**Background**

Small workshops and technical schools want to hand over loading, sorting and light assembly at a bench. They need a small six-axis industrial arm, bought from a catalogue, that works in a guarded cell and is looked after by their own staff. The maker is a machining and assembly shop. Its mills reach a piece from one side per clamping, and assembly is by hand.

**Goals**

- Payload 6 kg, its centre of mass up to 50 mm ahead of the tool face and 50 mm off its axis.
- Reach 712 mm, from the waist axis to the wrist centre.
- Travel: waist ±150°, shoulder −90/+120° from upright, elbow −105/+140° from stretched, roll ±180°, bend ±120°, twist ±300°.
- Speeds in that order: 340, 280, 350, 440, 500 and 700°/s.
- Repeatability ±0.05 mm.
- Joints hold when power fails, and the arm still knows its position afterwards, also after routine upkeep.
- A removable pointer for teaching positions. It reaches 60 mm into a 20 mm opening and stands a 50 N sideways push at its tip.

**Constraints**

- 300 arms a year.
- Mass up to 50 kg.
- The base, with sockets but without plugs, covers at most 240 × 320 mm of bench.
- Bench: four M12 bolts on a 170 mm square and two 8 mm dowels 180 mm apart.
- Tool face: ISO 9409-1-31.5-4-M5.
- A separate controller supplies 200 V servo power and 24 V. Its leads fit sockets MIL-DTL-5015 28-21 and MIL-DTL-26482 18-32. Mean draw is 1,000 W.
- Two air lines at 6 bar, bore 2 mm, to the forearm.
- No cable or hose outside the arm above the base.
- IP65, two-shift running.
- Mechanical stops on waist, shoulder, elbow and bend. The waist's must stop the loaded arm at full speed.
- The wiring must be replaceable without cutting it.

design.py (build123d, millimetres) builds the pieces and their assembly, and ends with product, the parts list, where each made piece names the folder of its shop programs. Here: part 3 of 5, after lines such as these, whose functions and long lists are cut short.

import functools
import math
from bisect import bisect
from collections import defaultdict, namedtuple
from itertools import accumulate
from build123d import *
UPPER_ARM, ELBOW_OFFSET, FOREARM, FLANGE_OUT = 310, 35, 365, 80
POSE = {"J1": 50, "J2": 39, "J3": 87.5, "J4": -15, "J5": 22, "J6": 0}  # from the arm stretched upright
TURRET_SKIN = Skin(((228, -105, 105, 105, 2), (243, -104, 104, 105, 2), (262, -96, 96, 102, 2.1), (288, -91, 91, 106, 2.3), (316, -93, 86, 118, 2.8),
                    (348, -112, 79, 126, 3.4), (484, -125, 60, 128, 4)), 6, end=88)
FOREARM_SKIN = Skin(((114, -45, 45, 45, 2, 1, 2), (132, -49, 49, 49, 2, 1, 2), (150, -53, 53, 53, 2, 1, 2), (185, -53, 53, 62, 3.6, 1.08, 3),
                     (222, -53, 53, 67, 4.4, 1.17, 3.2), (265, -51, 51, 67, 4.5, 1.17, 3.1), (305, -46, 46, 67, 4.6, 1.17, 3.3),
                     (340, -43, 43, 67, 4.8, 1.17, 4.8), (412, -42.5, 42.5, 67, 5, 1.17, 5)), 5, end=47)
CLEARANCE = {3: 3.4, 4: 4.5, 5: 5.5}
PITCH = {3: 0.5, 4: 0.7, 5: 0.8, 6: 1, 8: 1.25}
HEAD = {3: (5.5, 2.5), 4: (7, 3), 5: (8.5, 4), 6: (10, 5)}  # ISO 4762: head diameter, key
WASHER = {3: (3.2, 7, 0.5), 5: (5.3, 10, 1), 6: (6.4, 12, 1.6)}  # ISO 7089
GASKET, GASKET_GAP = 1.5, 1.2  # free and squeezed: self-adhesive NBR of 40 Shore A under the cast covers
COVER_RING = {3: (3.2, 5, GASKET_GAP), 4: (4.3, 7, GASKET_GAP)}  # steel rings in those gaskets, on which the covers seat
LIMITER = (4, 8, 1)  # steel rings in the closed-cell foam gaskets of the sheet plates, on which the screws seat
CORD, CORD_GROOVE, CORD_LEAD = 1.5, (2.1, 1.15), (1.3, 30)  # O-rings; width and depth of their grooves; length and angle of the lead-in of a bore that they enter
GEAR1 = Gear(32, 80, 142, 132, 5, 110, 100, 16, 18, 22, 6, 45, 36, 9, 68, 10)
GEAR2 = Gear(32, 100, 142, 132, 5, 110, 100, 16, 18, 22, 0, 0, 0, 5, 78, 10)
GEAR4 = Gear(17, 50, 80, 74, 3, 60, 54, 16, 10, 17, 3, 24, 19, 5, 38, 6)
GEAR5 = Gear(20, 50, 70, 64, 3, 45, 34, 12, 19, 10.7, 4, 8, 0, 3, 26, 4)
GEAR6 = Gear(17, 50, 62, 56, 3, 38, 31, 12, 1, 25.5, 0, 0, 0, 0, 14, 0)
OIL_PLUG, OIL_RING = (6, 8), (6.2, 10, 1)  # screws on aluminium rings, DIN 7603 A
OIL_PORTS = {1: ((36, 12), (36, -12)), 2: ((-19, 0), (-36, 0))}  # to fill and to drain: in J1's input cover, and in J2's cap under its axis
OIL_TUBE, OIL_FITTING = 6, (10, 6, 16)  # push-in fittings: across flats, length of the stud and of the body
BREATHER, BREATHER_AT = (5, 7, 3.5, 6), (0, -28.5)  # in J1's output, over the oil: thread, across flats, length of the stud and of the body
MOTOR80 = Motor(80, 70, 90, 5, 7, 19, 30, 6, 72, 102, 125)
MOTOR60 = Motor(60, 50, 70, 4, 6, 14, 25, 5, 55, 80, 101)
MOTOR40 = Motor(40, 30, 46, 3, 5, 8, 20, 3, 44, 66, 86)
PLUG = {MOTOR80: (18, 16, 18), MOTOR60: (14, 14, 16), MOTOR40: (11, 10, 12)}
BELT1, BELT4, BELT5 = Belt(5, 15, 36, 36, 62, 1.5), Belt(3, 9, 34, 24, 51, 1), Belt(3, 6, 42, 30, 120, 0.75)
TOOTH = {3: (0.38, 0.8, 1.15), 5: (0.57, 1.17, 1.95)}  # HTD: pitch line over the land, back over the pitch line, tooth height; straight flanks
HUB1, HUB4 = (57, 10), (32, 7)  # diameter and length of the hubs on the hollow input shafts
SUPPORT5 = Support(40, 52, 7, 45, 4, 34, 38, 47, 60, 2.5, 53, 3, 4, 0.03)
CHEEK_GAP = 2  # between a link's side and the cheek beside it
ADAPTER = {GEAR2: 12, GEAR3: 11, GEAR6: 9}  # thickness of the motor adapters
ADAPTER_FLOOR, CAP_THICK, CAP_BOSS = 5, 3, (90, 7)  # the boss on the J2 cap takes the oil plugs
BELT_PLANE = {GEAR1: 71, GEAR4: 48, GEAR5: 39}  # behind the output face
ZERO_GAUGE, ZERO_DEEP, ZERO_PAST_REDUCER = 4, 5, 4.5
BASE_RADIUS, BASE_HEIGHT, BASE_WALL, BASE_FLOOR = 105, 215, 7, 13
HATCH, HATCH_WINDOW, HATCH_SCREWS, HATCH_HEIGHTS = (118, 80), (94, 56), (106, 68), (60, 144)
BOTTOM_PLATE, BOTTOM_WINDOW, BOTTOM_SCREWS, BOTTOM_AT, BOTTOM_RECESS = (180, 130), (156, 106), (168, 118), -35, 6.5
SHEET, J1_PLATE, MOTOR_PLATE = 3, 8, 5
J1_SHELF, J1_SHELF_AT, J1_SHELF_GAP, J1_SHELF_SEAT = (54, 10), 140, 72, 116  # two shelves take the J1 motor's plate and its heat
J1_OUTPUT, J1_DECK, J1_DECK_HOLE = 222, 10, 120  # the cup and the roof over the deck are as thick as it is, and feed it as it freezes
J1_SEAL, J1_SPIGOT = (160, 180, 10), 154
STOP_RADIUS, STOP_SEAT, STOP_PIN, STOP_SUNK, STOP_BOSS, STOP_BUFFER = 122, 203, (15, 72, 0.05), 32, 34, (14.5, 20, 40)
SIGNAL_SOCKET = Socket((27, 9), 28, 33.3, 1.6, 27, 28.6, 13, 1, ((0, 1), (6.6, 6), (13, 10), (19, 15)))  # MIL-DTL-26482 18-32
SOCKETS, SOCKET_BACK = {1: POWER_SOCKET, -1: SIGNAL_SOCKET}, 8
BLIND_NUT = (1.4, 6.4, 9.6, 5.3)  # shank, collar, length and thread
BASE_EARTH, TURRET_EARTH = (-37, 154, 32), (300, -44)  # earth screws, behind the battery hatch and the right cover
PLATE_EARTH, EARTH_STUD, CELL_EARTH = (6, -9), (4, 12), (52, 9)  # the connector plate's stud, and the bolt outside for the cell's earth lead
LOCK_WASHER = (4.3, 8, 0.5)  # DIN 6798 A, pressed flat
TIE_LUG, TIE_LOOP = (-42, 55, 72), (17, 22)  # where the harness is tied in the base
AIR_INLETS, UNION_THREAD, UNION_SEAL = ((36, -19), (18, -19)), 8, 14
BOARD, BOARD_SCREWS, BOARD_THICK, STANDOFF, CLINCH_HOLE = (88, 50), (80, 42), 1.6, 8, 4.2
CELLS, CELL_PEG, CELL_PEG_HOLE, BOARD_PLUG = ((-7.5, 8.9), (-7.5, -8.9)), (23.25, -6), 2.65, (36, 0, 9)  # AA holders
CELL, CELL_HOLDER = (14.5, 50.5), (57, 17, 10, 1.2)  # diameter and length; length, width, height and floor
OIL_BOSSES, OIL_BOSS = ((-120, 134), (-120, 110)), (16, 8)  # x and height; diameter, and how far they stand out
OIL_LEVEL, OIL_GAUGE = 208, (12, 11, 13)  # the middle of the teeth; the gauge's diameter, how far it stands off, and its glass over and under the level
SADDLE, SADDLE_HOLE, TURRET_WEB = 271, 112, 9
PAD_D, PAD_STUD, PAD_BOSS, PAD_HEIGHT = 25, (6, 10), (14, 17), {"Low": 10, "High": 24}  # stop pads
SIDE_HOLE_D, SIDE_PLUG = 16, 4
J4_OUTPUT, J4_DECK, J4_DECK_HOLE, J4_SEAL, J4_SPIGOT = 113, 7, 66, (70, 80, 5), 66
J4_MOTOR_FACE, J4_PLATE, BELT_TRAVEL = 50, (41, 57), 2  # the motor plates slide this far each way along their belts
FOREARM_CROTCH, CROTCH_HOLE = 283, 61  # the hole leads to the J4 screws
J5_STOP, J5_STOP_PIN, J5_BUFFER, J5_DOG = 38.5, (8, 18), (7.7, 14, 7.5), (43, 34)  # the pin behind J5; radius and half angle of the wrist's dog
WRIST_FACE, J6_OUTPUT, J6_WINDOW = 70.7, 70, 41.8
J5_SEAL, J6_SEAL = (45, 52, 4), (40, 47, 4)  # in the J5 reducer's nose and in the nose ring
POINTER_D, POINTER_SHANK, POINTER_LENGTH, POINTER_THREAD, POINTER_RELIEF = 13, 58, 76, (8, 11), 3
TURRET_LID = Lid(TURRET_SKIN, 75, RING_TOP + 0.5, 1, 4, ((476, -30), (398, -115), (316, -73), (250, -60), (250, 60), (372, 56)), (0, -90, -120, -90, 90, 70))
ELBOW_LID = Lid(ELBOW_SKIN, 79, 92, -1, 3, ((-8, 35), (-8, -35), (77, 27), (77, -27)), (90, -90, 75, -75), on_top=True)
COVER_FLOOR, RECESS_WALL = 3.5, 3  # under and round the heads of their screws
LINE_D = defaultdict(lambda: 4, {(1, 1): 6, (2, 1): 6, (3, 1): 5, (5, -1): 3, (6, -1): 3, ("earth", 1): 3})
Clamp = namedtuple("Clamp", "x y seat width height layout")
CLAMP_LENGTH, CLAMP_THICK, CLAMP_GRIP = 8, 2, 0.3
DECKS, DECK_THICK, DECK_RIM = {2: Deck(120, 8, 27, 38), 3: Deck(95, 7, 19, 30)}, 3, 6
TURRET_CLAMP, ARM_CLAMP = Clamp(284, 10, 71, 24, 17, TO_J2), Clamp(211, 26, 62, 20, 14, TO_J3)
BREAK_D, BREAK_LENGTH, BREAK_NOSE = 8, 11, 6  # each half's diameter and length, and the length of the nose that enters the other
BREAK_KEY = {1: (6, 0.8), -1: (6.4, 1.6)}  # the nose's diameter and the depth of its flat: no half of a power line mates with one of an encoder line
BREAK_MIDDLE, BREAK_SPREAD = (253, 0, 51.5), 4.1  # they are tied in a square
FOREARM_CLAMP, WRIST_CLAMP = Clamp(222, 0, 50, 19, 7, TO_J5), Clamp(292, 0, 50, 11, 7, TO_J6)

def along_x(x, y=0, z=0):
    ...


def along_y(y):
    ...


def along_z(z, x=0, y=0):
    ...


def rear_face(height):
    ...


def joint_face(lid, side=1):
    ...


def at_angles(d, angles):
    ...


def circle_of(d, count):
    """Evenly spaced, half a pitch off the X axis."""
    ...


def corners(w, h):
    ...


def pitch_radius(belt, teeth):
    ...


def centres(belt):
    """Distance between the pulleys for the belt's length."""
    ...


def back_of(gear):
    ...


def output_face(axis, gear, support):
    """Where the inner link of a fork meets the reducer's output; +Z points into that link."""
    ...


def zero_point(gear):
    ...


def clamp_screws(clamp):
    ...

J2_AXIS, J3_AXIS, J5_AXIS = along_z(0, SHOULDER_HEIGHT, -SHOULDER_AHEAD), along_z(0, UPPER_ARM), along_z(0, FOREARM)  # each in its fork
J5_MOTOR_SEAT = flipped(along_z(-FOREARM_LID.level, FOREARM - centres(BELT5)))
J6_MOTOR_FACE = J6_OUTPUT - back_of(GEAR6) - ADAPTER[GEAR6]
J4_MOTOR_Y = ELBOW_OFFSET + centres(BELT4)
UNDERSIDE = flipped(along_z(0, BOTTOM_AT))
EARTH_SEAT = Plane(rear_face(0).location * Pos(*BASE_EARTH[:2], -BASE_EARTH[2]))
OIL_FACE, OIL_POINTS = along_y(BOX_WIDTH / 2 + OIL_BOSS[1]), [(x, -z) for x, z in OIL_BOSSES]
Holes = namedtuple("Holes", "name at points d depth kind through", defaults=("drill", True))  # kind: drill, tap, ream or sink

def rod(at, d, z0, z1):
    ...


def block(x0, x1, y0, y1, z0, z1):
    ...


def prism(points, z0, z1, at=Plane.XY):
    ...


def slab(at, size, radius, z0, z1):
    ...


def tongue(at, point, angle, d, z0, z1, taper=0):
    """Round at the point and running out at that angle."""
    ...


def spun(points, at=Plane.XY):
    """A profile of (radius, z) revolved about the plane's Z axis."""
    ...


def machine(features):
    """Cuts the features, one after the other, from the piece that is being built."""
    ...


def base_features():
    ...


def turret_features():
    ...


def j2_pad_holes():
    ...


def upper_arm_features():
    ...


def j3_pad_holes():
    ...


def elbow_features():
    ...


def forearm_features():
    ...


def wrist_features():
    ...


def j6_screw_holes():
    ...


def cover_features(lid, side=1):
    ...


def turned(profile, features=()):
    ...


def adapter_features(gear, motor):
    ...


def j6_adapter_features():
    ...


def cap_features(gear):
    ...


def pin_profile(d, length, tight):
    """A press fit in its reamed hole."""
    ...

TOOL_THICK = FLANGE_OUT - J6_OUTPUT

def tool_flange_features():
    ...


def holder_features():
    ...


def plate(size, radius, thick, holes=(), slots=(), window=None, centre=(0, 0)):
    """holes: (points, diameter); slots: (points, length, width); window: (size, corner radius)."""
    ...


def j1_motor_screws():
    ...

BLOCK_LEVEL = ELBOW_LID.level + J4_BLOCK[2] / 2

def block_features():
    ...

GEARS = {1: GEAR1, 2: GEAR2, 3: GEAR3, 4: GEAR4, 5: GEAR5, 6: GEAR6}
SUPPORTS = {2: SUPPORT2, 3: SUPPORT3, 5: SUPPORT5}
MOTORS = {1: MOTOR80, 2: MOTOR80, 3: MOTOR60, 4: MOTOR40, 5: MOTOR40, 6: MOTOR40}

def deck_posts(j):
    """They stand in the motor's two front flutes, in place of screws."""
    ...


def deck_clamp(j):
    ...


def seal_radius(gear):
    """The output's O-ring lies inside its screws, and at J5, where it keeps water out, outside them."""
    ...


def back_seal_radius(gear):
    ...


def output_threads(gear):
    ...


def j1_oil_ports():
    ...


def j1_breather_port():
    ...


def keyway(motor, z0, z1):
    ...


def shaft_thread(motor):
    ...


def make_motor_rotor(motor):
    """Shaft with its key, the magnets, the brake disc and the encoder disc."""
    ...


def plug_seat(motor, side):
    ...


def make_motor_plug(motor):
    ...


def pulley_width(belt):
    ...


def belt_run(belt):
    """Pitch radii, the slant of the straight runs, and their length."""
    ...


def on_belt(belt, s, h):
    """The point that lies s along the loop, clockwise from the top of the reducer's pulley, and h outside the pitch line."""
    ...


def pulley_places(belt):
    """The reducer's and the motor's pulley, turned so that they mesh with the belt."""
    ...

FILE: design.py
def make_belt(belt):
    land, back, high = TOOTH[belt.pitch]
    tooth = [(u * belt.pitch, -land - v * high) for u, v in ((-0.3, 0), (-0.15, 1), (0.15, 1), (0.3, 0))]
    r1, r2, _, run = belt_run(belt)
    (x1, y1), (x2, y2) = on_belt(belt, 0, back), on_belt(belt, run, back)
    with BuildPart() as loop:
        with BuildSketch():
            with BuildLine():
                Line((x1, y1), (x2, y2))
                ThreePointArc((x2, y2), (centres(belt) + r2 + back, 0), (x2, -y2))
                Line((x2, -y2), (x1, -y1))
                ThreePointArc((x1, -y1), (-r1 - back, 0), (x1, y1))
            make_face()
        extrude(amount=belt.width / 2, both=True)
        add(prism([on_belt(belt, (k + 0.5) * belt.pitch + u, h) for k in range(belt.teeth) for u, h in tooth], -belt.width, belt.width), mode=Mode.SUBTRACT)
    return loop.part


# hub, or the motor whose key it takes; its set screw's thread and length; the sides that have a flange. One pulley of each belt is open, and slides into it.
Pulley = namedtuple("Pulley", "belt teeth bore hub motor m screw flanges", defaults=((1, -1),))
PULLEYS = {"J1 reducer": Pulley(BELT1, BELT1.driven, GEAR1.shaft, HUB1, None, 5, 6), "J1 motor": Pulley(BELT1, BELT1.driver, MOTOR80.shaft, None, MOTOR80, 5, 10, (-1,)),
           "J4 reducer": Pulley(BELT4, BELT4.driven, GEAR4.shaft, HUB4, None, 4, 4, (1,)), "J4 motor": Pulley(BELT4, BELT4.driver, MOTOR40.shaft, None, MOTOR40, 3, 5),
           "J5 reducer": Pulley(BELT5, BELT5.driven, GEAR5.shaft, None, MOTOR40, 3, 5), "J5 motor": Pulley(BELT5, BELT5.driver, MOTOR40.shaft, None, MOTOR40, 3, 5, (-1,))}


def set_screw_seats(p):
    """Where the set screws meet the shaft: two at a right angle in a hub, one beside a key."""
    z = (pulley_width(p.belt) + p.hub[1]) / 2 if p.hub else 0
    return [Plane((x, y, z), x_dir=(0, 0, 1), z_dir=(x, y, 0)) for x, y in at_angles(p.bore, (90, 180) if p.hub else (90,))]


def set_screw_holes(p):
    long = (p.hub[0] / 2 if p.hub else pitch_radius(p.belt, p.teeth)) - p.bore / 2
    return [Holes("set screw", seat.offset(long), [(0, 0)], p.m, long) for seat in set_screw_seats(p)]


def make_pulley(p):
    (land, _, high), half, pitch = TOOTH[p.belt.pitch], pulley_width(p.belt) / 2, p.belt.pitch
    r = pitch_radius(p.belt, p.teeth) - land
    with BuildPart() as pulley:
        with BuildSketch():
            Circle(r)
            with PolarLocations(r, p.teeth):
                Polygon((0.3, 0.37 * pitch), (-high - 0.15, 0.18 * pitch), (-high - 0.15, -0.18 * pitch), (0.3, -0.37 * pitch), align=None, mode=Mode.SUBTRACT)
        extrude(amount=half - p.belt.flange, both=True)
        add([rod(Plane.XY, round(2 * r) + 4, way * half, way * (half - p.belt.flange)) for way in p.flanges])
        if p.hub:
            add(rod(Plane.XY, p.hub[0], half, half + p.hub[1]))
        else:
            add(keyway(p.motor, -half, half), mode=Mode.SUBTRACT)
        Hole(p.bore / 2)
        machine(set_screw_holes(p))
    return pulley.part


# ---------------------------------------------------------------- Bought: bearings, seals, fittings and fasteners
def make_bearing_ring(s, outer):
    """The inner ring is drawn with the ring of balls."""
    pitch, ball = (s.od + s.bore) / 4, (s.od - s.bore) / 8
    with BuildPart() as ring:
        with BuildSketch(Plane.XZ):
            with Locations((s.od / 2 if outer else s.bore / 2, 0)):
                Rectangle(1.4 * ball, s.width, align=(Align.MAX if outer else Align.MIN, Align.MIN))
            with Locations((pitch, s.width / 2)):
                Circle(ball + 0.04 * outer, mode=Mode.SUBTRACT if outer else Mode.ADD)
        revolve(axis=Axis.Z)
    return ring.part


def make_lip_seal(shaft, od, width):
    """Rim and lip are drawn into what they press on."""
    r, rim, t = shaft / 2 - 0.2, od / 2 + 0.15, width / 5
    return turned([(r + 0.6, width), (rim, width), (rim, 0), (rim - t, 0), (rim - t, width - t), (r + 0.6 + t, width - t), (r + t, 2 * t), (r, 2 * t), (r, 2.5 * t)])


@functools.cache
def make_o_ring(bore):
    with BuildPart() as ring:
        Torus((bore + CORD) / 2, CORD / 2)
    return ring.part


@functools.cache
def make_screw(m, length):
    """ISO 4762."""
    head, key = HEAD[m]
    with BuildPart() as screw:
        add(spun([(0, m), (head / 2 - m / 10, m), (head / 2, 0.9 * m), (head / 2, 0), (m / 2, 0), (m / 2, 0.4 - length), (m / 2 - 0.4, -length), (0, -length)]))
        with BuildSketch(along_z(m)):
            RegularPolygon(key / 2, 6, major_radius=False)
        extrude(amount=-0.55 * m, mode=Mode.SUBTRACT)
    return screw.part


@functools.cache
def make_set_screw(m, length):
    """ISO 4026."""
    with BuildPart() as screw:
        add(spun([(0, 0), (m / 2, 0), (m / 2, 0.4 - length), (m / 2 - 0.4, -length), (0, -length)]))
        with BuildSketch():
            RegularPolygon(m / 4, 6, major_radius=False)
        extrude(amount=-0.4 * length, mode=Mode.SUBTRACT)
    return screw.part


@functools.cache
def make_sleeve(bore, d, length):
    """Washers, spacers, pins and buffers."""
    return turned([(bore / 2, length), (d / 2, length), (d / 2, 0), (bore / 2, 0)])


@functools.cache
def make_button_screw(m, length):
    """ISO 7380."""
    r, high, key = 0.95 * m, 0.55 * m, HEAD[m][1] - 0.5
    with BuildPart() as screw:
        with BuildSketch(Plane.XZ):
            with BuildLine():
                Polyline((0.42 * m, high), (0, high), (0, -length), (0.4 * m, -length), (m / 2, m / 10 - length), (m / 2, 0), (r, 0), (r, m / 10))
                RadiusArc((r, m / 10), (0.42 * m, high), -1.1 * m)
            make_face()
        revolve(axis=Axis.Z)
        with BuildSketch(along_z(high)):
            RegularPolygon(key / 2, 6, major_radius=False)
        extrude(amount=-0.6 * high, mode=Mode.SUBTRACT)
    return screw.part


def make_cap(d, wall, rim):
    """A blanking grommet for a cored hole: 1.6 oversize, with a barb behind the wall."""
    r, barb, end = d / 2, -wall - 0.8, -wall - 4
    return turned([(0, 2), (r + rim - 1, 2), (r + rim, 0), (r + 0.8, 0), (r + 0.8, barb), (r + 1.5, barb), (r - 0.5, end), (r - 3, end), (r - 3, -1), (0, -1)])


def make_side_plug():
    r = SIDE_HOLE_D / 2 + 0.2
    return turned([(0, 0), (r - 1, 0), (r, -1), (r, 1 - SIDE_PLUG), (r - 0.6, -SIDE_PLUG), (r - 2, -SIDE_PLUG), (r - 2, -1), (0, -1)])


def make_j5_stop_pin():
    """ISO 8734."""
    return turned(pin_profile(*J5_STOP_PIN, tight=0))


@functools.cache
def make_zero_plug():
    r = ZERO_GAUGE / 2
    return turned([(0, 1), (r + 1, 1), (r + 1, 0), (r + 0.4, 0), (r + 0.4, -5), (r - 0.3, -6), (0, -6)])


RING_TERMINAL_HOLE = 4.3  # hole in the ring
RING_TERMINAL_B = 8  # ring's outer diameter
RING_TERMINAL_T = 0.75  # ring thickness
RING_TERMINAL_F = 7  # from the stud's axis to the sleeve
RING_TERMINAL_H = 10  # sleeve length
RING_TERMINAL_BARREL = 3.3  # barrel's outer diameter; its bore is BARREL - 2 T
RING_TERMINAL_BARRELL = 4.8  # barrel length
RING_TERMINAL_SLEEVE = 4.3  # sleeve diameter before crimping


def make_ring_terminal_terminal():
    with BuildPart() as terminal:
        with BuildSketch():
            Circle(RING_TERMINAL_B / 2)
            with Locations((RING_TERMINAL_F / 2 - 0.1, 0)):
                Rectangle(RING_TERMINAL_F - 0.2, 0.85 * RING_TERMINAL_BARREL)  # the neck, which runs into the barrel
            Circle(RING_TERMINAL_HOLE / 2, mode=Mode.SUBTRACT)
        extrude(amount=RING_TERMINAL_T)
        with BuildSketch(Plane.YZ.offset(RING_TERMINAL_F - 0.8)):
            with Locations((0, RING_TERMINAL_BARREL / 2)):
                Circle(RING_TERMINAL_BARREL / 2)
                Circle(RING_TERMINAL_BARREL / 2 - RING_TERMINAL_T, mode=Mode.SUBTRACT)
        extrude(amount=RING_TERMINAL_BARRELL)
    return terminal.part


def make_ring_terminal_sleeve():
    with BuildPart() as sleeve:
        with BuildSketch(Plane.YZ.offset(RING_TERMINAL_F)):
            with Locations((0, RING_TERMINAL_BARREL / 2)):
                Circle(RING_TERMINAL_SLEEVE / 2)
                Circle(RING_TERMINAL_BARREL / 2 + 0.03, mode=Mode.SUBTRACT)
        extrude(amount=RING_TERMINAL_H)
        fillet(sleeve.edges().filter_by(GeomType.CIRCLE).group_by(Axis.X)[-1].sort_by(SortBy.RADIUS)[-1], 0.2)
    return sleeve.part


def make_cable_tie():
    with BuildPart() as tie:
        add(plate([s + 2.6 for s in TIE_LOOP], 2.8, 4.8, window=(TIE_LOOP, 1.5)))  # drawn round the lines, before it is pulled tight
        with Locations((0, -TIE_LOOP[1] / 2, 2.4)):
            Box(8, 5.6, 7.9, align=(Align.CENTER, Align.MAX, Align.CENTER))
    return tie.part


def break_nose(side, play=0):
    """Keyed by a flat."""
    d, flat = BREAK_KEY[side]
    return rod(Plane.XY, d + 2 * play, 0, BREAK_NOSE + play) - block(d / 2 - flat + play, d, -d, d, 0, 2 * BREAK_NOSE)


def make_inline_socket(side):
    with BuildPart() as socket:
        add(rod(Plane.XY, BREAK_D, 0, -BREAK_LENGTH))
        chamfer(socket.edges().sort_by(Axis.Z)[0], 1)
        add(break_nose(side))
    return socket.part


def make_inline_plug(side):
    with BuildPart() as plug:
        add(rod(Plane.XY, BREAK_D, 0, BREAK_LENGTH))
        chamfer(plug.edges().sort_by(Axis.Z)[-1], 1)
        add(break_nose(side, 0.05), mode=Mode.SUBTRACT)
    return plug.part


def make_connector_tie():
    """Round the four in-line connectors."""
    inside = BREAK_D + 2 * BREAK_SPREAD
    with BuildPart() as tie:
        add(plate((inside + 2, inside + 2), BREAK_D / 2 + 1, 2.5, window=((inside, inside), BREAK_D / 2)))
        add(block(inside / 2 + 0.5, inside / 2 + 4, -2.25, 2.25, 0, 2.5))
    return tie.part


@functools.cache
def make_stop_pad(high):
    (m, long), r = PAD_STUD, PAD_D / 2
    return turned([(0, high), (r - 1, high), (r, high - 1), (r, 0), (m / 2, 0), (m / 2, -long), (0, -long)])


def make_motor_tie(motor, reach, half):
    """A cable tie round a motor's brake and the lines that lie on it."""
    r = 0.475 * motor.frame
    with BuildPart() as tie:
        with BuildSketch():
            for t, mode in ((1, Mode.ADD), (0, Mode.SUBTRACT)):
                corner = Vector(reach + t, half + t / 2)
                touch = math.degrees(math.atan2(corner.Y, corner.X) + math.acos((r + t) / corner.length))
                below, above = at_angles(2 * (r + t) - 0.02, (-touch, touch))
                Circle(r + t, mode=mode)
                Polygon((0, 0), below, (corner.X, -corner.Y), corner, above, align=None, mode=mode)
            with Locations((-r - 0.5, 0)):
                Rectangle(3.5, 4.5, align=(Align.MAX, Align.CENTER))
        extrude(amount=1.25, both=True)
    return tie.part


POST_STUD = 16


def post_thread(j):
    return Holes("deck screw", along_z(DECKS[j].post), [(0, 0)], MOTORS[j].m, 10, "sink", False)


def make_deck_post(j):
    with BuildPart() as post:
        with BuildSketch():
            RegularPolygon(DECKS[j].flats / 2, 6, major_radius=False)
        extrude(amount=DECKS[j].post)
        add(rod(Plane.XY, MOTORS[j].m, 0, -POST_STUD))
        machine([post_thread(j)])
    return post.part


def make_earth_stud():
    r, long = EARTH_STUD[0] / 2, EARTH_STUD[1]
    return turned([(0, long), (r - 0.45, long), (r, long - 0.45), (r, 0), (0, 0)])


def make_blind_standoff():
    return turned([(0, 1), (1.5, 1), (1.5, STANDOFF), (CLINCH_HOLE / 2, STANDOFF), (CLINCH_HOLE / 2, SHEET), (CLINCH_HOLE / 2 + 0.04, SHEET),
                   (CLINCH_HOLE / 2 + 0.04, 0), (0, 0)])


def make_blind_nut():
    """Its shank stands in the sheet, above z = 0."""
    (shank, collar, long, _), r = BLIND_NUT, CLINCH_HOLE / 2 + 0.04
    end = shank - long
    return turned([(0, end + 1), (1.5, end + 1), (1.5, shank), (r, shank), (r, 0), (collar / 2, 0), (collar / 2, -3.2), (r, -3.2), (r, end), (0, end)])


def make_cell_holder():
    """Open on top, where the cell snaps in between the contacts."""
    (d, cell), (long, wide, high, floor) = CELL, CELL_HOLDER
    with BuildPart() as holder:
        add(block(-long / 2, long / 2, -wide / 2, wide / 2, 0, high))
        add([rod(along_z(0, side * CELL_PEG[0], side * CELL_PEG[1]), CELL_PEG_HOLE - 0.15, 0, -BOARD_THICK) for side in (1, -1)])
        add(tongue(along_x(0), (0, floor + d / 2), 90, d, -cell / 2, cell / 2), mode=Mode.SUBTRACT)
    return holder.part


def make_lithium_cell():
    d, long = CELL
    return turned([(0, long), (2.7, long), (2.7, long - 1), (d / 2, long - 1), (d / 2, 0), (0, 0)])


def make_board_part(long, wide, high):
    """The diodes and the plug on the battery board."""
    with BuildPart() as piece:
        Box(long, wide, high, align=(Align.CENTER, Align.CENTER, Align.MIN))
    return piece.part


def make_socket_gasket(s):
    return plate((s.flange, s.flange), 3, GASKET, [(corners(s.screws, s.screws), 3), ([(0, 0)], s.hole)])


def make_socket(s):
    """Box-mount receptacle with a key rib, its flange on z = 0."""
    bore = s.barrel - 4.6
    with BuildPart() as socket:
        add(plate((s.flange, s.flange), 3, s.thick, [(corners(s.screws, s.screws), 3.2)]))
        add([rod(Plane.XY, s.barrel, s.thick, s.long), rod(Plane.XY, s.hole - 1, 0, -SOCKET_BACK)])
        if s is SIGNAL_SOCKET:
            add([rod(along_x(0, 0, 9.5), 2, 13, 15.5).rotate(Axis.Z, angle) for angle in (0, 120, 240)])
        add(rod(Plane.XY, bore, 4, s.long) - block(bore / 2 - 1.2, s.barrel / 2, -1, 1, 0, 30), mode=Mode.SUBTRACT)
        add([rod(along_z(4, *p), s.contact, 0, 6 * s.contact) for d, count in s.rings for p in circle_of(d, count)])
    return socket.part


UNION_LENGTH = 18


def make_air_union(flats=10):
    with BuildPart() as union:
        with BuildSketch():
            RegularPolygon(flats / 2, 6, major_radius=False)
        extrude(amount=3)
        add([rod(Plane.XY, UNION_THREAD, 0, -9), rod(Plane.XY, 6.4, 0, -UNION_LENGTH)])
        Hole(2)
    return union.part


def hexagon_with_stud(m, flats, stud, high):
    with BuildPart(mode=Mode.PRIVATE) as body:
        with BuildSketch():
            RegularPolygon(flats / 2, 6, major_radius=False)
        extrude(amount=high)
        add(rod(Plane.XY, m, 0, -stud))
    return body.part


def make_breather():
    """Its membrane lies in the head, under a cross hole."""
    with BuildPart() as breather:
        add(hexagon_with_stud(*BREATHER))
        add([rod(Plane.XY, 2, -BREATHER[2], BREATHER[3] - 1), rod(along_x(0, 0, BREATHER[3] - 2), 1, -BREATHER[1], BREATHER[1])], mode=Mode.SUBTRACT)
    return breather.part


def make_oil_union():
    flats, stud, long = OIL_FITTING
    with BuildPart() as union:
        add([hexagon_with_stud(OIL_PLUG[0], flats, stud, long / 2), rod(Plane.XY, flats - 0.5, 0, long)])
        Hole(OIL_TUBE / 2 - 1)
    return union.part


ELBOW_OUTLET = along_x(OIL_FITTING[2], 0, OIL_FITTING[0] / 2 + 1)


def make_oil_elbow():
    flats, stud, long = OIL_FITTING
    with BuildPart() as elbow:
        Box(flats, flats, flats + 1, align=(Align.CENTER, Align.CENTER, Align.MIN))
        add([rod(Plane.XY, OIL_PLUG[0], 0, -stud), rod(ELBOW_OUTLET, flats - 0.5, 0, -long)])
        add([rod(Plane.XY, OIL_TUBE - 2.5, -stud, ELBOW_OUTLET.origin.Z), rod(ELBOW_OUTLET, OIL_TUBE - 2, 0, -long - 2)], mode=Mode.SUBTRACT)
    return elbow.part


def make_oil_gauge():
    """An elbow, the glass in its slotted guard, and the vented filler cap; X is up."""
    (d, off, glass), level, (flats, stud, _) = OIL_GAUGE, OIL_LEVEL - OIL_BOSSES[0][1], OIL_FITTING
    upright = along_x(0, 0, off)
    with BuildPart() as gauge:
        add([hexagon_with_stud(OIL_PLUG[0], flats, stud + OIL_RING[2], 4), rod(Plane.XY, flats - 1, 0, off), rod(upright, d, -d / 2, level + glass + 2),
             rod(upright, d + 2, level + glass + 2, level + glass + 8)])
        add([rod(Plane.XY, OIL_TUBE - 2.5, -stud - OIL_RING[2], off), rod(upright, d - 6, -3, level + glass + 2),
             slab(along_z(off, level), (2 * glass, 6), 2, d / 2 - 1.5, d)], mode=Mode.SUBTRACT)
    return gauge.part


def make_nut(m, flats, high):
    with BuildPart() as nut:
        with BuildSketch():
            RegularPolygon(flats / 2, 6, major_radius=False)
            Circle(m / 2, mode=Mode.SUBTRACT)
        extrude(amount=high)
    return nut.part


@functools.cache
def make_clamp_insert(width, height, holes):
    """Slit to take the lines; its holes are smaller than they are, and it is drawn into its seat."""
    with BuildPart() as insert:
        with BuildSketch(Plane.YZ):
            with Locations((0, height)):
                Rectangle(width, height + CLAMP_GRIP, align=(Align.CENTER, Align.MAX))
            for (across, over), d in holes:
                with Locations((across, height / 2 + over)):
                    Circle((d - CLAMP_GRIP) / 2, mode=Mode.SUBTRACT)
        extrude(amount=CLAMP_LENGTH / 2 + 1, both=True)
    return insert.part


@functools.cache
def make_saddle_clamp(width, height):
    half, t = width / 2, CLAMP_THICK
    side = [(half, height), (half, 0), (half + 9.5, 0), (half + 9.5, t), (half + t, t), (half + t, height + t)]
    with BuildPart() as clamp:
        with BuildSketch(Plane.YZ):
            Polygon(*side, *[(-y, z) for y, z in side[::-1]], align=None)
        extrude(amount=CLAMP_LENGTH / 2, both=True)
        with Locations(*clamp_screws(Clamp(0, 0, 0, width, height, None))):
            Hole(CLEARANCE[3] / 2)
    return clamp.part


# ---------------------------------------------------------------- Where links and drives stand
BASE = Rot(0, 0, -POSE["J1"])
TURRET = Plane((0, 0, 0), x_dir=(0, 0, 1), z_dir=(0, -1, 0)).location
ARM = TURRET * J2_AXIS.location * Rot(0, 0, -POSE["J2"])
ELBOW = ARM * J3_AXIS.location * Rot(0, 0, -POSE["J3"])
FORE = ELBOW * Pos(0, ELBOW_OFFSET) * Rot(POSE["J4"], 0, 0)
WRIST = FORE * J5_AXIS.location * Rot(0, 0, -POSE["J5"])
TOOL = WRIST * along_x(FLANGE_OUT).location * Rot(0, 0, POSE["J6"])
OVER = Rot(180, 0, 0)


def up(z):
    return Pos(0, 0, z)


def spread(place, points):
    return [place * Pos(x, y) for x, y in points]


# Output faces, turned with the link that carries the reducer (HELD) and with the link that it drives (DRIVEN)
FORK = {2: TURRET * J2_AXIS.location, 3: ARM * J3_AXIS.location, 5: FORE * J5_AXIS.location}
INNER = {2: ARM, 3: ELBOW, 5: WRIST}
BELTS = {1: BELT1, 4: BELT4, 5: BELT5}
HELD = {1: BASE * up(J1_OUTPUT), 4: ELBOW * along_x(J4_OUTPUT, ELBOW_OFFSET).location, 6: WRIST * along_x(J6_OUTPUT).location,
        **{j: FORK[j] * output_face(Plane.XY, GEARS[j], s).location for j, s in SUPPORTS.items()}}
DRIVEN = {1: TURRET * along_x(J1_OUTPUT).location, 4: FORE * along_x(J4_OUTPUT).location, 6: TOOL * up(-TOOL_THICK),
          **{j: INNER[j] * output_face(Plane.XY, GEARS[j], s).location for j, s in SUPPORTS.items()}}
BELT_AT = {1: HELD[1] * up(-BELT_PLANE[GEAR1]) * Rot(0, 0, 180), 4: HELD[4] * up(-BELT_PLANE[GEAR4]),
           5: HELD[5] * up(-BELT_PLANE[GEAR5]) * Rot(0, 180, 0)}
PULLEY_AT = {f"J{j} {end}": BELT_AT[j] * place for j, belt in BELTS.items() for end, place in zip(("reducer", "motor"), pulley_places(belt))}
J1_PLATE_AT = BASE * up(J1_SHELF_AT - J1_PLATE)
BRACKET_AT = ELBOW * along_x(J4_MOTOR_FACE, J4_MOTOR_Y).location
BLOCK_AT = ELBOW * Pos(J4_MOTOR_FACE + MOTOR_PLATE, 0) * along_y(BLOCK_LEVEL).location
MOTOR_AT = {1: J1_PLATE_AT * Rot(0, 0, 180) * Pos(centres(BELT1), 0), **{j: DRIVEN[j] * up(GEARS[j].wall + ADAPTER[GEARS[j]]) * OVER for j in (2, 3)},
            4: BRACKET_AT * Rot(0, 0, 180), 5: FORE * J5_MOTOR_SEAT.location, 6: WRIST * along_x(J6_MOTOR_FACE).location}
ROTOR_AT = {j: Location(at.position, PULLEY_AT[f"J{j} motor"].orientation) if j in BELTS else at for j, at in MOTOR_AT.items()}
MOTOR_ON = {1: "base", 2: "upper arm", 3: "elbow", 4: "elbow", 5: "forearm", 6: "wrist"}
LINKS = ("base", "turret", "upper arm", "elbow", "forearm", "wrist", "flange")
REAR_AT = [BASE * rear_face(height).location * up(LIMITER[2]) for height in HATCH_HEIGHTS]
BOTTOM_PLATE_AT = BASE * UNDERSIDE.location * up(LIMITER[2] - BOTTOM_RECESS)
BOARD_AT = REAR_AT[1] * up(SHEET - STANDOFF) * OVER
STOP_AT = BASE * Pos(-STOP_RADIUS, 0, STOP_SEAT)
SADDLE_AT = TURRET * along_x(SADDLE).location
J5_STOP_AT = FORK[5] * Pos(-J5_STOP, 0, SUPPORT5.side + CHEEK_GAP) * OVER
OIL_UNIONS_AT = spread(HELD[1] * j1_oil_ports().at.location, OIL_PORTS[1])
OIL_FILL_AT, OIL_DRAIN_AT = spread(BASE * OIL_FACE.location, OIL_POINTS)
OIL_ELBOWS_AT = [at * OVER * up(OIL_BOSS[1] + BASE_WALL) for at in (OIL_FILL_AT, OIL_DRAIN_AT)]
OIL_PLUGS_AT = {"turret": spread(HELD[2] * OVER * up(back_of(GEAR2) + CAP_BOSS[1]), OIL_PORTS[2]), "base": [OIL_DRAIN_AT]}
CELL_EARTH_AT = BASE * rear_face(0).location * Pos(CELL_EARTH)
SQUEEZED, UNDER_PLATE = up((GASKET_GAP - GASKET) / 2), up(-(LIMITER[2] + GASKET) / 2)
EARTH_AT = {"base": BASE * EARTH_SEAT.location * Rot(0, 0, -90), "turret": TURRET * Pos(*TURRET_EARTH, TURRET_LID.level) * Rot(0, 0, 180),
            "plate": REAR_AT[0] * Pos(PLATE_EARTH) * Rot(0, 0, 90) * OVER}
EARTH_ON = {"base": "base", "turret": "turret", "plate": "base"}
MOTOR_TIES = {2: (90, 50, 7), 3: (72, 37, 8), 6: (63.5, 23, 8)}  # behind the motor's face; reach and half width of the lines
BREAKS_AT = FORE * along_x(*BREAK_MIDDLE).location
BREAK_AT = {(j, side): BREAKS_AT * Pos(side * BREAK_SPREAD, row * BREAK_SPREAD) for j, row in ((5, -1), (6, 1)) for side in (1, -1)}
TIES_AT = [BASE * along_x(TIE_LUG[0] - 2.4, side * (TIE_LUG[1] + 5 - TIE_LOOP[0] / 2), TIE_LUG[2]).location for side in (1, -1)]

# ---------------------------------------------------------------- Copies, by piece and by body
PLACES, BODIES, STANDARD = defaultdict(list), defaultdict(list), {}


def on(body, name, shape, *places, standard=None):
    """Copies of a piece on a body."""
    if standard:
        STANDARD[name] = standard
    for place in places:
        PLACES[name].append(place)
        BODIES[body].append(f"{name}-{len(PLACES[name])}")
    return [place * shape for place in places]


def screws(body, name, m, length, place, points=((0, 0),)):
    return on(body, name, make_screw(m, length), *spread(place, points), standard={"bought": f"ISO4762 M{m}x{length} 12.9 with thread lock", "finish": "blackened steel"})


def button_screws(name, m, length, place, points):
    return on("base", name, make_button_screw(m, length), *spread(place, points), standard={"bought": f"ISO7380 M{m}x{length} with thread lock"})


def washers(body, name, m, place, points):
    return on(body, name, make_sleeve(*WASHER[m]), *spread(place, points), standard={"bought": f"ISO7089 M{m}"})


def o_ring(body, name, bore, *places):
    return on(body, name, make_o_ring(bore), *places, standard={"bought": f"ORING {bore:g}x{CORD}"})


def output_o_ring(j):
    return o_ring(LINKS[j], f"J{j} output O-ring", 2 * seal_radius(GEARS[j]) - CORD, DRIVEN[j] * up(-CORD_GROOVE[1] / 2))


def motor_o_ring(j):
    return o_ring(MOTOR_ON[j], f"J{j} motor O-ring", MOTORS[j].pilot, MOTOR_AT[j] * up(CORD_GROOVE[1] / 2))


def back_o_ring(j, under):
    return o_ring(LINKS[j - 1], f"J{j} {under} O-ring", 2 * back_seal_radius(GEARS[j]) - CORD, HELD[j] * up(CORD_GROOVE[1] / 2 - back_of(GEARS[j])))


def adapter_o_ring(j):
    return o_ring(LINKS[j], f"J{j} adapter O-ring", GEARS[j].hole - 2.5, DRIVEN[j] * up(GEARS[j].wall - 2 - CORD_GROOVE[0] / 2))


def output_screws(j, length):
    gear = GEARS[j]
    return screws(LINKS[j], f"J{j} output screw", gear.m, length, DRIVEN[j] * up(gear.wall + ADAPTER_FLOOR * (gear in ADAPTER)), circle_of(gear.out_pcd, gear.out_n))


def housing_screws(j, length, place):
    return screws(LINKS[j - 1], f"J{j} housing screw", GEARS[j].m, length, HELD[j] * place, circle_of(GEARS[j].pcd, 12))


def behind_flange(j):
    return MOTOR_AT[j] * up(-MOTORS[j].flange) * OVER


def motor_screws(j, length, washer=0):
    motor, seat = MOTORS[j], behind_flange(j) * up(washer)
    return screws(MOTOR_ON[j], f"J{j} motor screw", motor.m, length, seat, at_angles(motor.pcd, (135, 225)) if j in DECKS else circle_of(motor.pcd, 4))


def deck_posts_on(j):
    return on(LINKS[j], f"J{j} deck post", make_deck_post(j), *spread(behind_flange(j), deck_posts(j)))


def deck_screws(j):
    return screws(LINKS[j], f"J{j} deck screw", MOTORS[j].m, 10, behind_flange(j) * up(DECKS[j].post + DECK_THICK), deck_posts(j))


def stub_screws(j, length):
    s = SUPPORTS[j]
    return screws(LINKS[j - 1], f"J{j} stub screw", s.m, length, FORK[j] * up(s.seat + s.flange_t), circle_of(s.pcd, s.count))


def bearing_ring(j, outer):
    s = SUPPORTS[j]
    return on(LINKS[j - 1 + outer], f"J{j} support bearing {'outer' if outer else 'inner'} ring", make_bearing_ring(s, outer), INNER[j] * up(s.side - s.seal - s.width))


def motor_parts(name, make, *joints):
    return [copy for j in joints for copy in on(MOTOR_ON[j], name, make(MOTORS[j]), MOTOR_AT[j])]


def motor_rotors(name, *joints):
    return [copy for j in joints for copy in on(f"J{j} rotor", name, make_motor_rotor(MOTORS[j]), ROTOR_AT[j])]


def motor_plugs(name, *joints):
    return [copy for j in joints for copy in on(MOTOR_ON[j], name, make_motor_plug(MOTORS[j]), *[MOTOR_AT[j] * plug_seat(MOTORS[j], side) for side in (1, -1)])]


def pulley_body(which):
    return which.replace("motor", "rotor").replace("reducer", "input")


def pulley(which):
    return on(pulley_body(which), f"{which} pulley", make_pulley(PULLEYS[which]), PULLEY_AT[which])


def set_screws(which):
    p = PULLEYS[which]
    return on(pulley_body(which), f"{which} pulley set screw", make_set_screw(p.m, p.screw),
              *[PULLEY_AT[which] * seat.offset(p.screw).location for seat in set_screw_seats(p)], standard={"bought": f"ISO4026 M{p.m}x{p.screw} with thread lock"})


def sides_of(lid):
    return (1,) if lid.on_top else (1, -1)


def gaskets(body, name, shape, link, lid, sides=None):
    faces = {1: joint_face(lid), -1: along_z(-lid.level - GASKET_GAP)}
    return on(body, name, shape, *[link * faces[side].location * SQUEEZED for side in sides or sides_of(lid)])


def at_cover_screws(link, lid):
    return [link * joint_face(lid, side).location * Pos(x, side * y) for side in sides_of(lid) for x, y in lid.screws]


def gasket_rings(body, name, link, lid):
    return on(body, name, make_sleeve(*COVER_RING[lid.m]), *at_cover_screws(link, lid))


def cover_screws(body, name, length, link, lid):
    return [copy for place in at_cover_screws(link, lid) for copy in screws(body, name, lid.m, length, place * up(GASKET_GAP + COVER_FLOOR))]


CLAMPS = {"Harness clamp": [("turret", TURRET, TURRET_CLAMP), ("upper arm", ARM, deck_clamp(2))],
          "Arm cable clamp": [("upper arm", ARM, ARM_CLAMP), ("elbow", ELBOW, deck_clamp(3))],
          "Forearm cable clamp": [("forearm", FORE, FOREARM_CLAMP)], "Wrist cable clamp": [("forearm", FORE, WRIST_CLAMP)]}


def clamps(name):
    return [copy for body, link, c in CLAMPS[name] for copy in on(body, name, make_saddle_clamp(c.width, c.height), link * Pos(c.x, c.y, c.seat))]


def clamp_fasteners(name, length, on_deck):
    return [copy for group in CLAMPS.values() for body, link, c in group if (c in map(deck_clamp, DECKS)) == on_deck
            for copy in screws(body, name, 3, length, link * up(c.seat + CLAMP_THICK), clamp_screws(c))]


def clamp_inserts(name):
    return [copy for body, link, c in CLAMPS[name] for copy in
            on(body, f"{name} insert", make_clamp_insert(c.width, c.height, tuple((at, LINE_D[line]) for line, at in c.layout.items())), link * Pos(c.x, c.y, c.seat))]


def motor_tie(j):
    behind, *lines = MOTOR_TIES[j]
    return on(MOTOR_ON[j], f"J{j} motor tie", make_motor_tie(MOTORS[j], *lines), MOTOR_AT[j] * up(-behind))


def zero_plug(j, lid):
    return on(LINKS[j - 1], "Zero hole plug", make_zero_plug(), FORK[j] * OVER * Pos(*zero_point(GEARS[j]), lid.level))


def at_earth(name, shape, lift=LOCK_WASHER[2]):
    """The toothed washer lies under the terminal, and bites into the metal."""
    return [copy for where, at in EARTH_AT.items() for copy in on(EARTH_ON[where], name, shape, at * up(lift))]


# ---------------------------------------------------------------- Product
def point(place, *xyz):
    return [round(v, 3) for v in (place * Pos(*xyz) if xyz else place).position]


def way(place, x=0, y=0, z=1):
    return [round(v, 6) for v in ((place * Pos(x, y, z)).position - place.position).normalized()]


def every(*names):
    return [f"{name}-{k + 1}" for name in names for k in range(len(PLACES[name]))]


def threads(*holes):
    return [{"male": False, "d": h.d, "pitch": PITCH[h.d], "from": point(h.at.location, x, y, 0), "to": point(h.at.location, x, y, -h.depth)} for h in holes for x, y in h.points]


def made(name, material, finish, features=(), **more):
    tapped = threads(*[f for f in features if isinstance(f, Holes) and f.kind == "tap"])
    return {name: {"folder": name.lower().replace(" ", "_"), "material": material, "finish": finish, **({"threads": tapped} if tapped else {}), **more}}


def bought(name, sold_as, material, finish, grams, *holes, **more):
    return {name: {"bought": sold_as, "material": material, "finish": finish, "grams": round(grams, 1), **({"threads": threads(*holes)} if holes else {}), **more}}


def stud(m, length):
    return [{"male": True, "d": m, "pitch": PITCH[m], "from": [0, 0, 0], "to": [0, 0, -length]}]


def plate_threads(points, m, thick, top=None):
    return [Holes("tapped", along_z(top or thick), points, m, thick, "tap")]


YELLOW, BLACK, CAST, BAR, STEEL = "#e9b700 paint", "#1c2022 paint", "aluminium A356", "aluminium 6061-T6", "mild steel S235"
MOTOR_NAME = {MOTOR80: "Motor 750 W", MOTOR60: "Motor 400 W", MOTOR40: "Motor 100 W"}
MOTOR_DATA = {MOTOR80: (750, 2.4, 7.2, 3.8, 2900), MOTOR60: (400, 1.27, 3.8, 1.6, 1500), MOTOR40: (100, 0.32, 1.1, 0.38, 520)}  # W; rated, peak, brake N m; grams

# Build, lubricant and the input speed that it allows; rated and peak N m; grams
GEAR_DATA = {1: ("heavy-duty hollow hat", "oil", 7000, 153, 395, 4000), 2: ("heavy-duty hat", "oil", 7000, 178, 433, 2900), 3: ("heavy-duty hat", "grease", 5600, 82, 178, 1350),
             4: ("heavy-duty hollow hat", "grease", 7300, 21, 44, 800), 5: ("short cup", "grease", 6500, 17, 39, 720), 6: ("short cup", "grease", 7300, 11, 23, 460)}
# The gearing passes on three quarters of a motor's torque, and no drive is rated over its reducer.
# At top speed the inputs of J1 and J2 run at 5130 and 5330 rpm, past the 4800 that grease allows: both run in oil.
# J1 is filled through its gauge to the middle of the glass while its breather lets the air out, and J2 to its upper plug.
DRIVE_DATA = {1: (130, 300, 380), 2: (175, 380, 320), 3: (75, 170, 390), 4: (16, 36, 490), 5: (16, 34, 560), 6: (9, 18, 800)}  # rated and peak N m, degrees a second


def made_pieces():
    entries = [made("Base", CAST, BLACK, base_features()), made("Turret", CAST, YELLOW, [*turret_features(), j2_pad_holes()]),
               made("Upper arm", CAST, YELLOW, [*upper_arm_features(), *j3_pad_holes()]), made("Elbow housing", CAST, YELLOW, elbow_features()),
               made("Forearm", CAST, YELLOW, forearm_features()), made("Wrist housing", CAST, YELLOW, [*wrist_features(), j6_screw_holes()]),
               made("Elbow cover", CAST, YELLOW, cover_features(ELBOW_LID)), *[made(f"{what} cover", CAST, YELLOW) for what in ("Forearm", "Forearm belt", "Wrist")],
               *[made(f"{link} cover {side}", CAST, YELLOW) for link in ("Turret", "Upper arm") for side in ("left", "right")],
               *[made(f"{what} gasket", "rubber NBR", "#d3a400 rubber") for what in ("Turret", "Upper arm", "Elbow", "Forearm", "Forearm belt", "Wrist")],
               *[made(f"{what} gasket", "foam", "black rubber") for what in ("Hatch", "Bottom")],
               *[made(f"J{j} stub", "stainless steel 420", "ground steel") for j in SUPPORTS],
               *[made(f"J{j} motor adapter", BAR, "aluminium", adapter_features(GEARS[j], MOTORS[j])) for j in (2, 3)],
               *[made(f"J{j} reducer cap", BAR, "aluminium", cap_features(GEARS[j])) for j in (2, 3)],
               *[made(f"J{j} cable deck", STEEL, "zinc steel", plate_threads(clamp_screws(deck_clamp(j)), 3, DECK_THICK)) for j in DECKS],
               *[made(f"J{j} seal track", "stainless steel 420", "ground steel") for j in (1, 4)], made("J1 stop pin", "structural steel S355", "blackened steel"),
               made("J1 cable tube", "acetal (POM)", "white plastic"), made("J4 cable tube", "stainless steel 304", "stainless steel"),
               *[made(f"J4 tube {what}", BAR, "aluminium") for what in ("flange", "ring")],
               made("J6 motor adapter", BAR, "aluminium", j6_adapter_features()), made("Nose ring", BAR, "black anodised aluminium"),
               made("Tool flange", "stainless steel 303", "stainless steel", tool_flange_features()), made("Pointer holder", BAR, "aluminium", holder_features()),
               made("Pointer", "stainless steel 303", "stainless steel",
                    threads=[{"male": True, "d": 8, "pitch": PITCH[8], "from": [0, 0, -POINTER_RELIEF], "to": [0, 0, -POINTER_THREAD[1]]}]),
               made("Bottom plate", STEEL, BLACK), made("Battery hatch", STEEL, BLACK), made("Connector plate", STEEL, BLACK),
               made("J1 motor plate", BAR, "aluminium", plate_threads(j1_motor_screws(), MOTOR80.m, J1_PLATE)), made("J4 bracket block", BAR, "aluminium", block_features()),
               *[made(name, BAR, "aluminium", plate_threads(circle_of(MOTOR40.pcd, 4), MOTOR40.m, MOTOR_PLATE)) for name in ("J4 motor bracket", "J5 motor plate")],
               made("Rating plate", "aluminium 5052-H32", "white paint"), made("Battery board", "FR4", "green")]
    return {name: entry for one in entries for name, entry in one.items()}


def bought_pieces():
    entries = []
    for j, (build, lubricant, rpm, rated, peak, grams) in GEAR_DATA.items():
        gear = GEARS[j]
        name = f"strain wave reducer, {build} unit {gear.size}, {gear.ratio} to 1, {rated} N m, peak {peak} N m, to {rpm} rpm in {lubricant}, with crossed roller bearing"
        housing, output, generator = {GEAR5: (0.52, 0.36, 0.12), GEAR6: (0.65, 0.24, 0.11)}.get(gear, (0.46, 0.38, 0.16))
        entries += [bought(f"J{j} reducer housing", name, "alloy steel", "grey steel", housing * grams, *[j1_oil_ports()] * (j == 1)),
                    bought(f"J{j} reducer output", name, "bearing steel", "bright steel", output * grams, output_threads(gear), *[j1_breather_port()] * (j == 1)),
                    bought(f"J{j} wave generator", name, "bearing steel", "bright steel", generator * grams)]
    for motor, (watts, rated, peak, brake, grams) in MOTOR_DATA.items():
        name = (f"AC servo motor {watts} W, 200 V, {rated} N m, peak {peak} N m, to 6700 rpm, {motor.frame} frame, "
                f"with 24 V brake {brake} N m, oil-tight shaft, thermal protector and absolute encoder")
        entries += [bought(f"{MOTOR_NAME[motor]} housing", name, "aluminium", "dark grey paint", 0.16 * grams),
                    bought(f"{MOTOR_NAME[motor]} stator", name, "laminated steel and copper", "copper", 0.3 * grams),
                    bought(f"{MOTOR_NAME[motor]} rotor", name, "steel with magnets", "bright steel", 0.24 * grams, shaft_thread(motor)),
                    bought(f"{MOTOR_NAME[motor]} brake", name, "steel", "zinc steel", 0.25 * grams),
                    bought(f"{MOTOR_NAME[motor]} encoder", name, "PBT-GF30", "black plastic", 0.05 * grams),
                    bought(f"{MOTOR_NAME[motor]} plug", name, "PBT-GF30", "grey plastic", math.prod(PLUG[motor]) / 700)]
    for j, belt in BELTS.items():
        long = belt.teeth * belt.pitch
        entries.append(bought(f"J{j} belt", f"timing belt HTD {belt.pitch}M, {belt.width} wide, endless, {long} long, {belt.teeth} teeth", "rubber", "black rubber",
                              long * belt.width * belt.pitch / 1300, flexible=True))
    for which, p in PULLEYS.items():
        grams = math.pi * (pitch_radius(p.belt, p.teeth) ** 2 - p.bore ** 2 / 4) * (pulley_width(p.belt) + (p.hub[1] if p.hub else 0)) * 0.0027
        entries.append(bought(f"{which} pulley", f"timing pulley HTD {p.belt.pitch}M, {p.teeth} teeth, {p.belt.width} mm belt, bore {p.bore}, "
                              f"{'with hub' if p.hub else 'hubless, keyway'}, {('one flange', 'two flanges')[len(p.flanges) - 1]}", "aluminium 6061", "aluminium", grams, *set_screw_holes(p)))
    for (j, s), grams, kilonewtons in zip(SUPPORTS.items(), (540, 280, 32), (33, 19, 3.4)):
        entries += [bought(f"J{j} support bearing {ring} ring", f"thin section bearing {s.bore} x {s.od} x {s.width}, radial, sealed, {kilonewtons} kN", "bearing steel",
                           "ground steel", grams / 2) for ring in ("outer", "inner")]
    for j, size in {1: J1_SEAL, 4: J4_SEAL, "5 reducer": J5_SEAL, 6: J6_SEAL, **{j: (s.land, s.od, s.seal) for j, s in SUPPORTS.items()}}.items():
        entries.append(bought(f"J{j} lip seal", "rotary shaft seal {} x {} x {}, type A, nbr".format(*size), "rubber NBR", "black rubber", size[0] * size[2] / 20))
    entries += [bought(f"{size} stop pad", f"polyurethane buffer {PAD_D} x {high} with M{PAD_STUD[0]} stud, 90 Shore A", "rubber", "#b07a14 rubber", 6 + 0.6 * high,
                       threads=stud(*PAD_STUD)) for size, high in PAD_HEIGHT.items()]
    for j, deck in DECKS.items():
        m = MOTORS[j].m
        entries.append(bought(f"J{j} deck post", f"hexagon spacer bolt M{m} x {deck.post}, male-female, {deck.flats} across flats, steel", "steel", "zinc steel",
                              0.0068 * deck.flats ** 2 * deck.post, threads=stud(m, POST_STUD) + threads(post_thread(j))))
    for name, ((_, _, c), *_) in CLAMPS.items():
        sold_as = f"cable saddle clamp {c.width} x {c.height} with slit rubber insert for {len(c.layout)} lines"
        entries += [bought(name, sold_as, "steel", "zinc steel", (c.width + 2 * c.height + 19) / 8),
                    bought(f"{name} insert", sold_as, "rubber", "black rubber", c.width * c.height / 150)]
    entries += [bought(f"J{j} motor tie", f"cable tie 2.5 x {long}, heat-stabilised nylon, 80 N", "PA66", "black plastic", long / 350, flexible=True)
                for j, long in zip(MOTOR_TIES, (300, 250, 160))]
    entries += [bought(f"{what} gasket ring", "shim ring {} x {} x {}, steel".format(*COVER_RING[m]), "steel", "zinc steel", m / 20)
                for what, m in (("Turret", 4), ("Upper arm", 3), ("Elbow", 3), ("Forearm", 3), ("Wrist", 3))]
    union, oil_stud = stud(UNION_THREAD, 9), stud(OIL_PLUG[0], OIL_FITTING[1])
    entries += [bought("Power socket", "flange socket MIL-DTL-5015 28-21, 37 contacts of size 16, motor power, brakes and earth, 500 V, 13 A", "aluminium", "nickel", 75),
                bought("Signal socket", "flange socket MIL-DTL-26482 18-32, key W, encoder signals", "aluminium", "nickel", 30),
                *[bought(name, f"flat flange gasket for shell {shell}, {GASKET} thick, nbr", "rubber NBR", "black rubber", shell / 20)
                  for name, shell in (("Socket gasket", 18), ("Power socket gasket", 28))],
                bought("Socket nut", "blind self-clinching nut M3", "steel", "zinc steel", 1, *plate_threads([(0, 0)], 3, BLIND_NUT[3], BLIND_NUT[0])),
                *[bought(f"{what} gasket ring", "shim ring {} x {} x {}, steel, DIN 988".format(*LIMITER), "steel", "zinc steel", 0.3) for what in ("Hatch", "Bottom")],
                bought("Earth terminal", "crimp ring terminal M4, red, 0.5-1.5 mm2", "copper, tinned", "tin", 0.56),
                bought("Earth terminal sleeve", "crimp ring terminal M4, red, 0.5-1.5 mm2", "pvc", "red plastic", 0.08),
                bought("Earth lock washer", "toothed lock washer DIN 6798 A, M4", "spring steel", "zinc steel", 0.1),
                bought("Harness tie", "cable tie 4.8 x 200, nylon, 220 N", "PA66", "black plastic", 0.8, flexible=True),
                *[bought(f"In-line {half}", "slim in-line connector, 7 contacts, 250 V, 4 A, keyed and latched", "PBT", "white plastic", 0.8) for half in ("socket", "plug")],
                *[bought(f"In-line encoder {half}", "slim in-line signal connector, 8 contacts, 30 V, 1.5 A, keyed and latched", "PBT", "black plastic", 0.8)
                  for half in ("socket", "plug")],
                bought("Connector tie", "cable tie 2.5 x 100, heat-stabilised nylon, 80 N", "PA66", "black plastic", 0.3, flexible=True),
                bought("J4 motor washer", "small washer M3, ISO 7092", "steel", "zinc steel", 0.08),
                bought("J5 stop pin", "hardened dowel pin {} m6 x {}, steel, ISO 8734".format(*J5_STOP_PIN), "bearing steel", "ground steel", 7),
                bought("J5 stop buffer", "polyurethane buffer sleeve {} x {} x {}, 90 Shore A".format(*J5_BUFFER), "rubber", "black rubber", 1),
                *[bought(f"Oil {what} ring", "sealing ring DIN 7603 A, {} x {} x {}, aluminium".format(OIL_PLUG[0], *OIL_RING[1:]), "aluminium", "aluminium", 0.1)
                  for what in ("plug", "gauge")],
                *[bought(f"Oil {what}", f"push-in {what} for lubricant, M{OIL_PLUG[0]} taper with sealant, {OIL_TUBE} mm tube", "steel", "zinc steel", grams, threads=oil_stud)
                  for what, grams in (("union", 8), ("elbow", 14))],
                bought("Oil gauge", f"swivel elbow oil level gauge M{OIL_PLUG[0]}, with sight glass and vented filler cap", "aluminium", "aluminium", 28,
                       threads=stud(OIL_PLUG[0], OIL_FITTING[1] + OIL_RING[2])),
                bought("J1 breather", f"breather plug M{BREATHER[0]} with oil-repellent membrane", "stainless steel", "stainless steel", 2, threads=stud(BREATHER[0], BREATHER[2])),
                bought("Zero hole plug", f"sealing plug for hole {ZERO_GAUGE}", "TPE", "black plastic", 0.1),
                *[bought(name, f"pneumatic bulkhead union M8, 4 mm tube, 10 bar, {flats} across flats", "brass", "nickel", grams, threads=union)
                  for name, flats, grams in (("Air inlet", UNION_SEAL, 8), ("Air outlet", 10, 6))],
                bought("Air inlet seal", f"flat sealing washer {UNION_THREAD} x {UNION_SEAL} x {GASKET}, nbr", "rubber NBR", "black rubber", 0.1),
                bought("Board standoff", f"blind self-clinching standoff M3 x {STANDOFF}", "steel", "zinc steel", 0.5, *plate_threads([(0, 0)], 3, STANDOFF - 1, STANDOFF)),
                bought("Cell holder", "holder for one AA cell, surface mount, with two pegs", "PBT", "black plastic", 6),
                bought("Lithium cell", "lithium thionyl chloride cell AA, 3.6 V, 2.4 Ah", "steel", "nickel", 18),
                bought("Diode", "Schottky diode 40 V, 1 A, surface mount, SMA case", "epoxy", "black plastic", 0.1),
                bought("Battery plug", "wire-to-board connector, 2 contacts, latched, surface mount", "PBT", "white plastic", 0.5),
                bought("J1 stop buffer", "polyurethane buffer sleeve {} x {} x {}, 90 Shore A".format(*STOP_BUFFER), "rubber", "black rubber", 7.5),
                bought("Saddle cap", f"blanking grommet for hole {SADDLE_HOLE}, wall {TURRET_SKIN.wall}, nbr", "rubber NBR", "black rubber", 45),
                bought("Fork cap", f"blanking grommet for hole {CROTCH_HOLE}, wall {FOREARM_SKIN.wall}", "TPE", "#e9b700 plastic", 15),
                bought("Side plug", f"counterbore cap {SIDE_HOLE_D} x {SIDE_PLUG}", "TPE", "#dcaa00 plastic", 0.5)]
    return {name: entry for one in entries for name, entry in one.items()}


def fit(at, d, z, size, ra=1.6, **more):
    """The round face of that diameter about a plane's Z axis, at that height."""
    return {"at": point(at.location, d / 2, 0, z), "size": size, "ra": ra, **more}
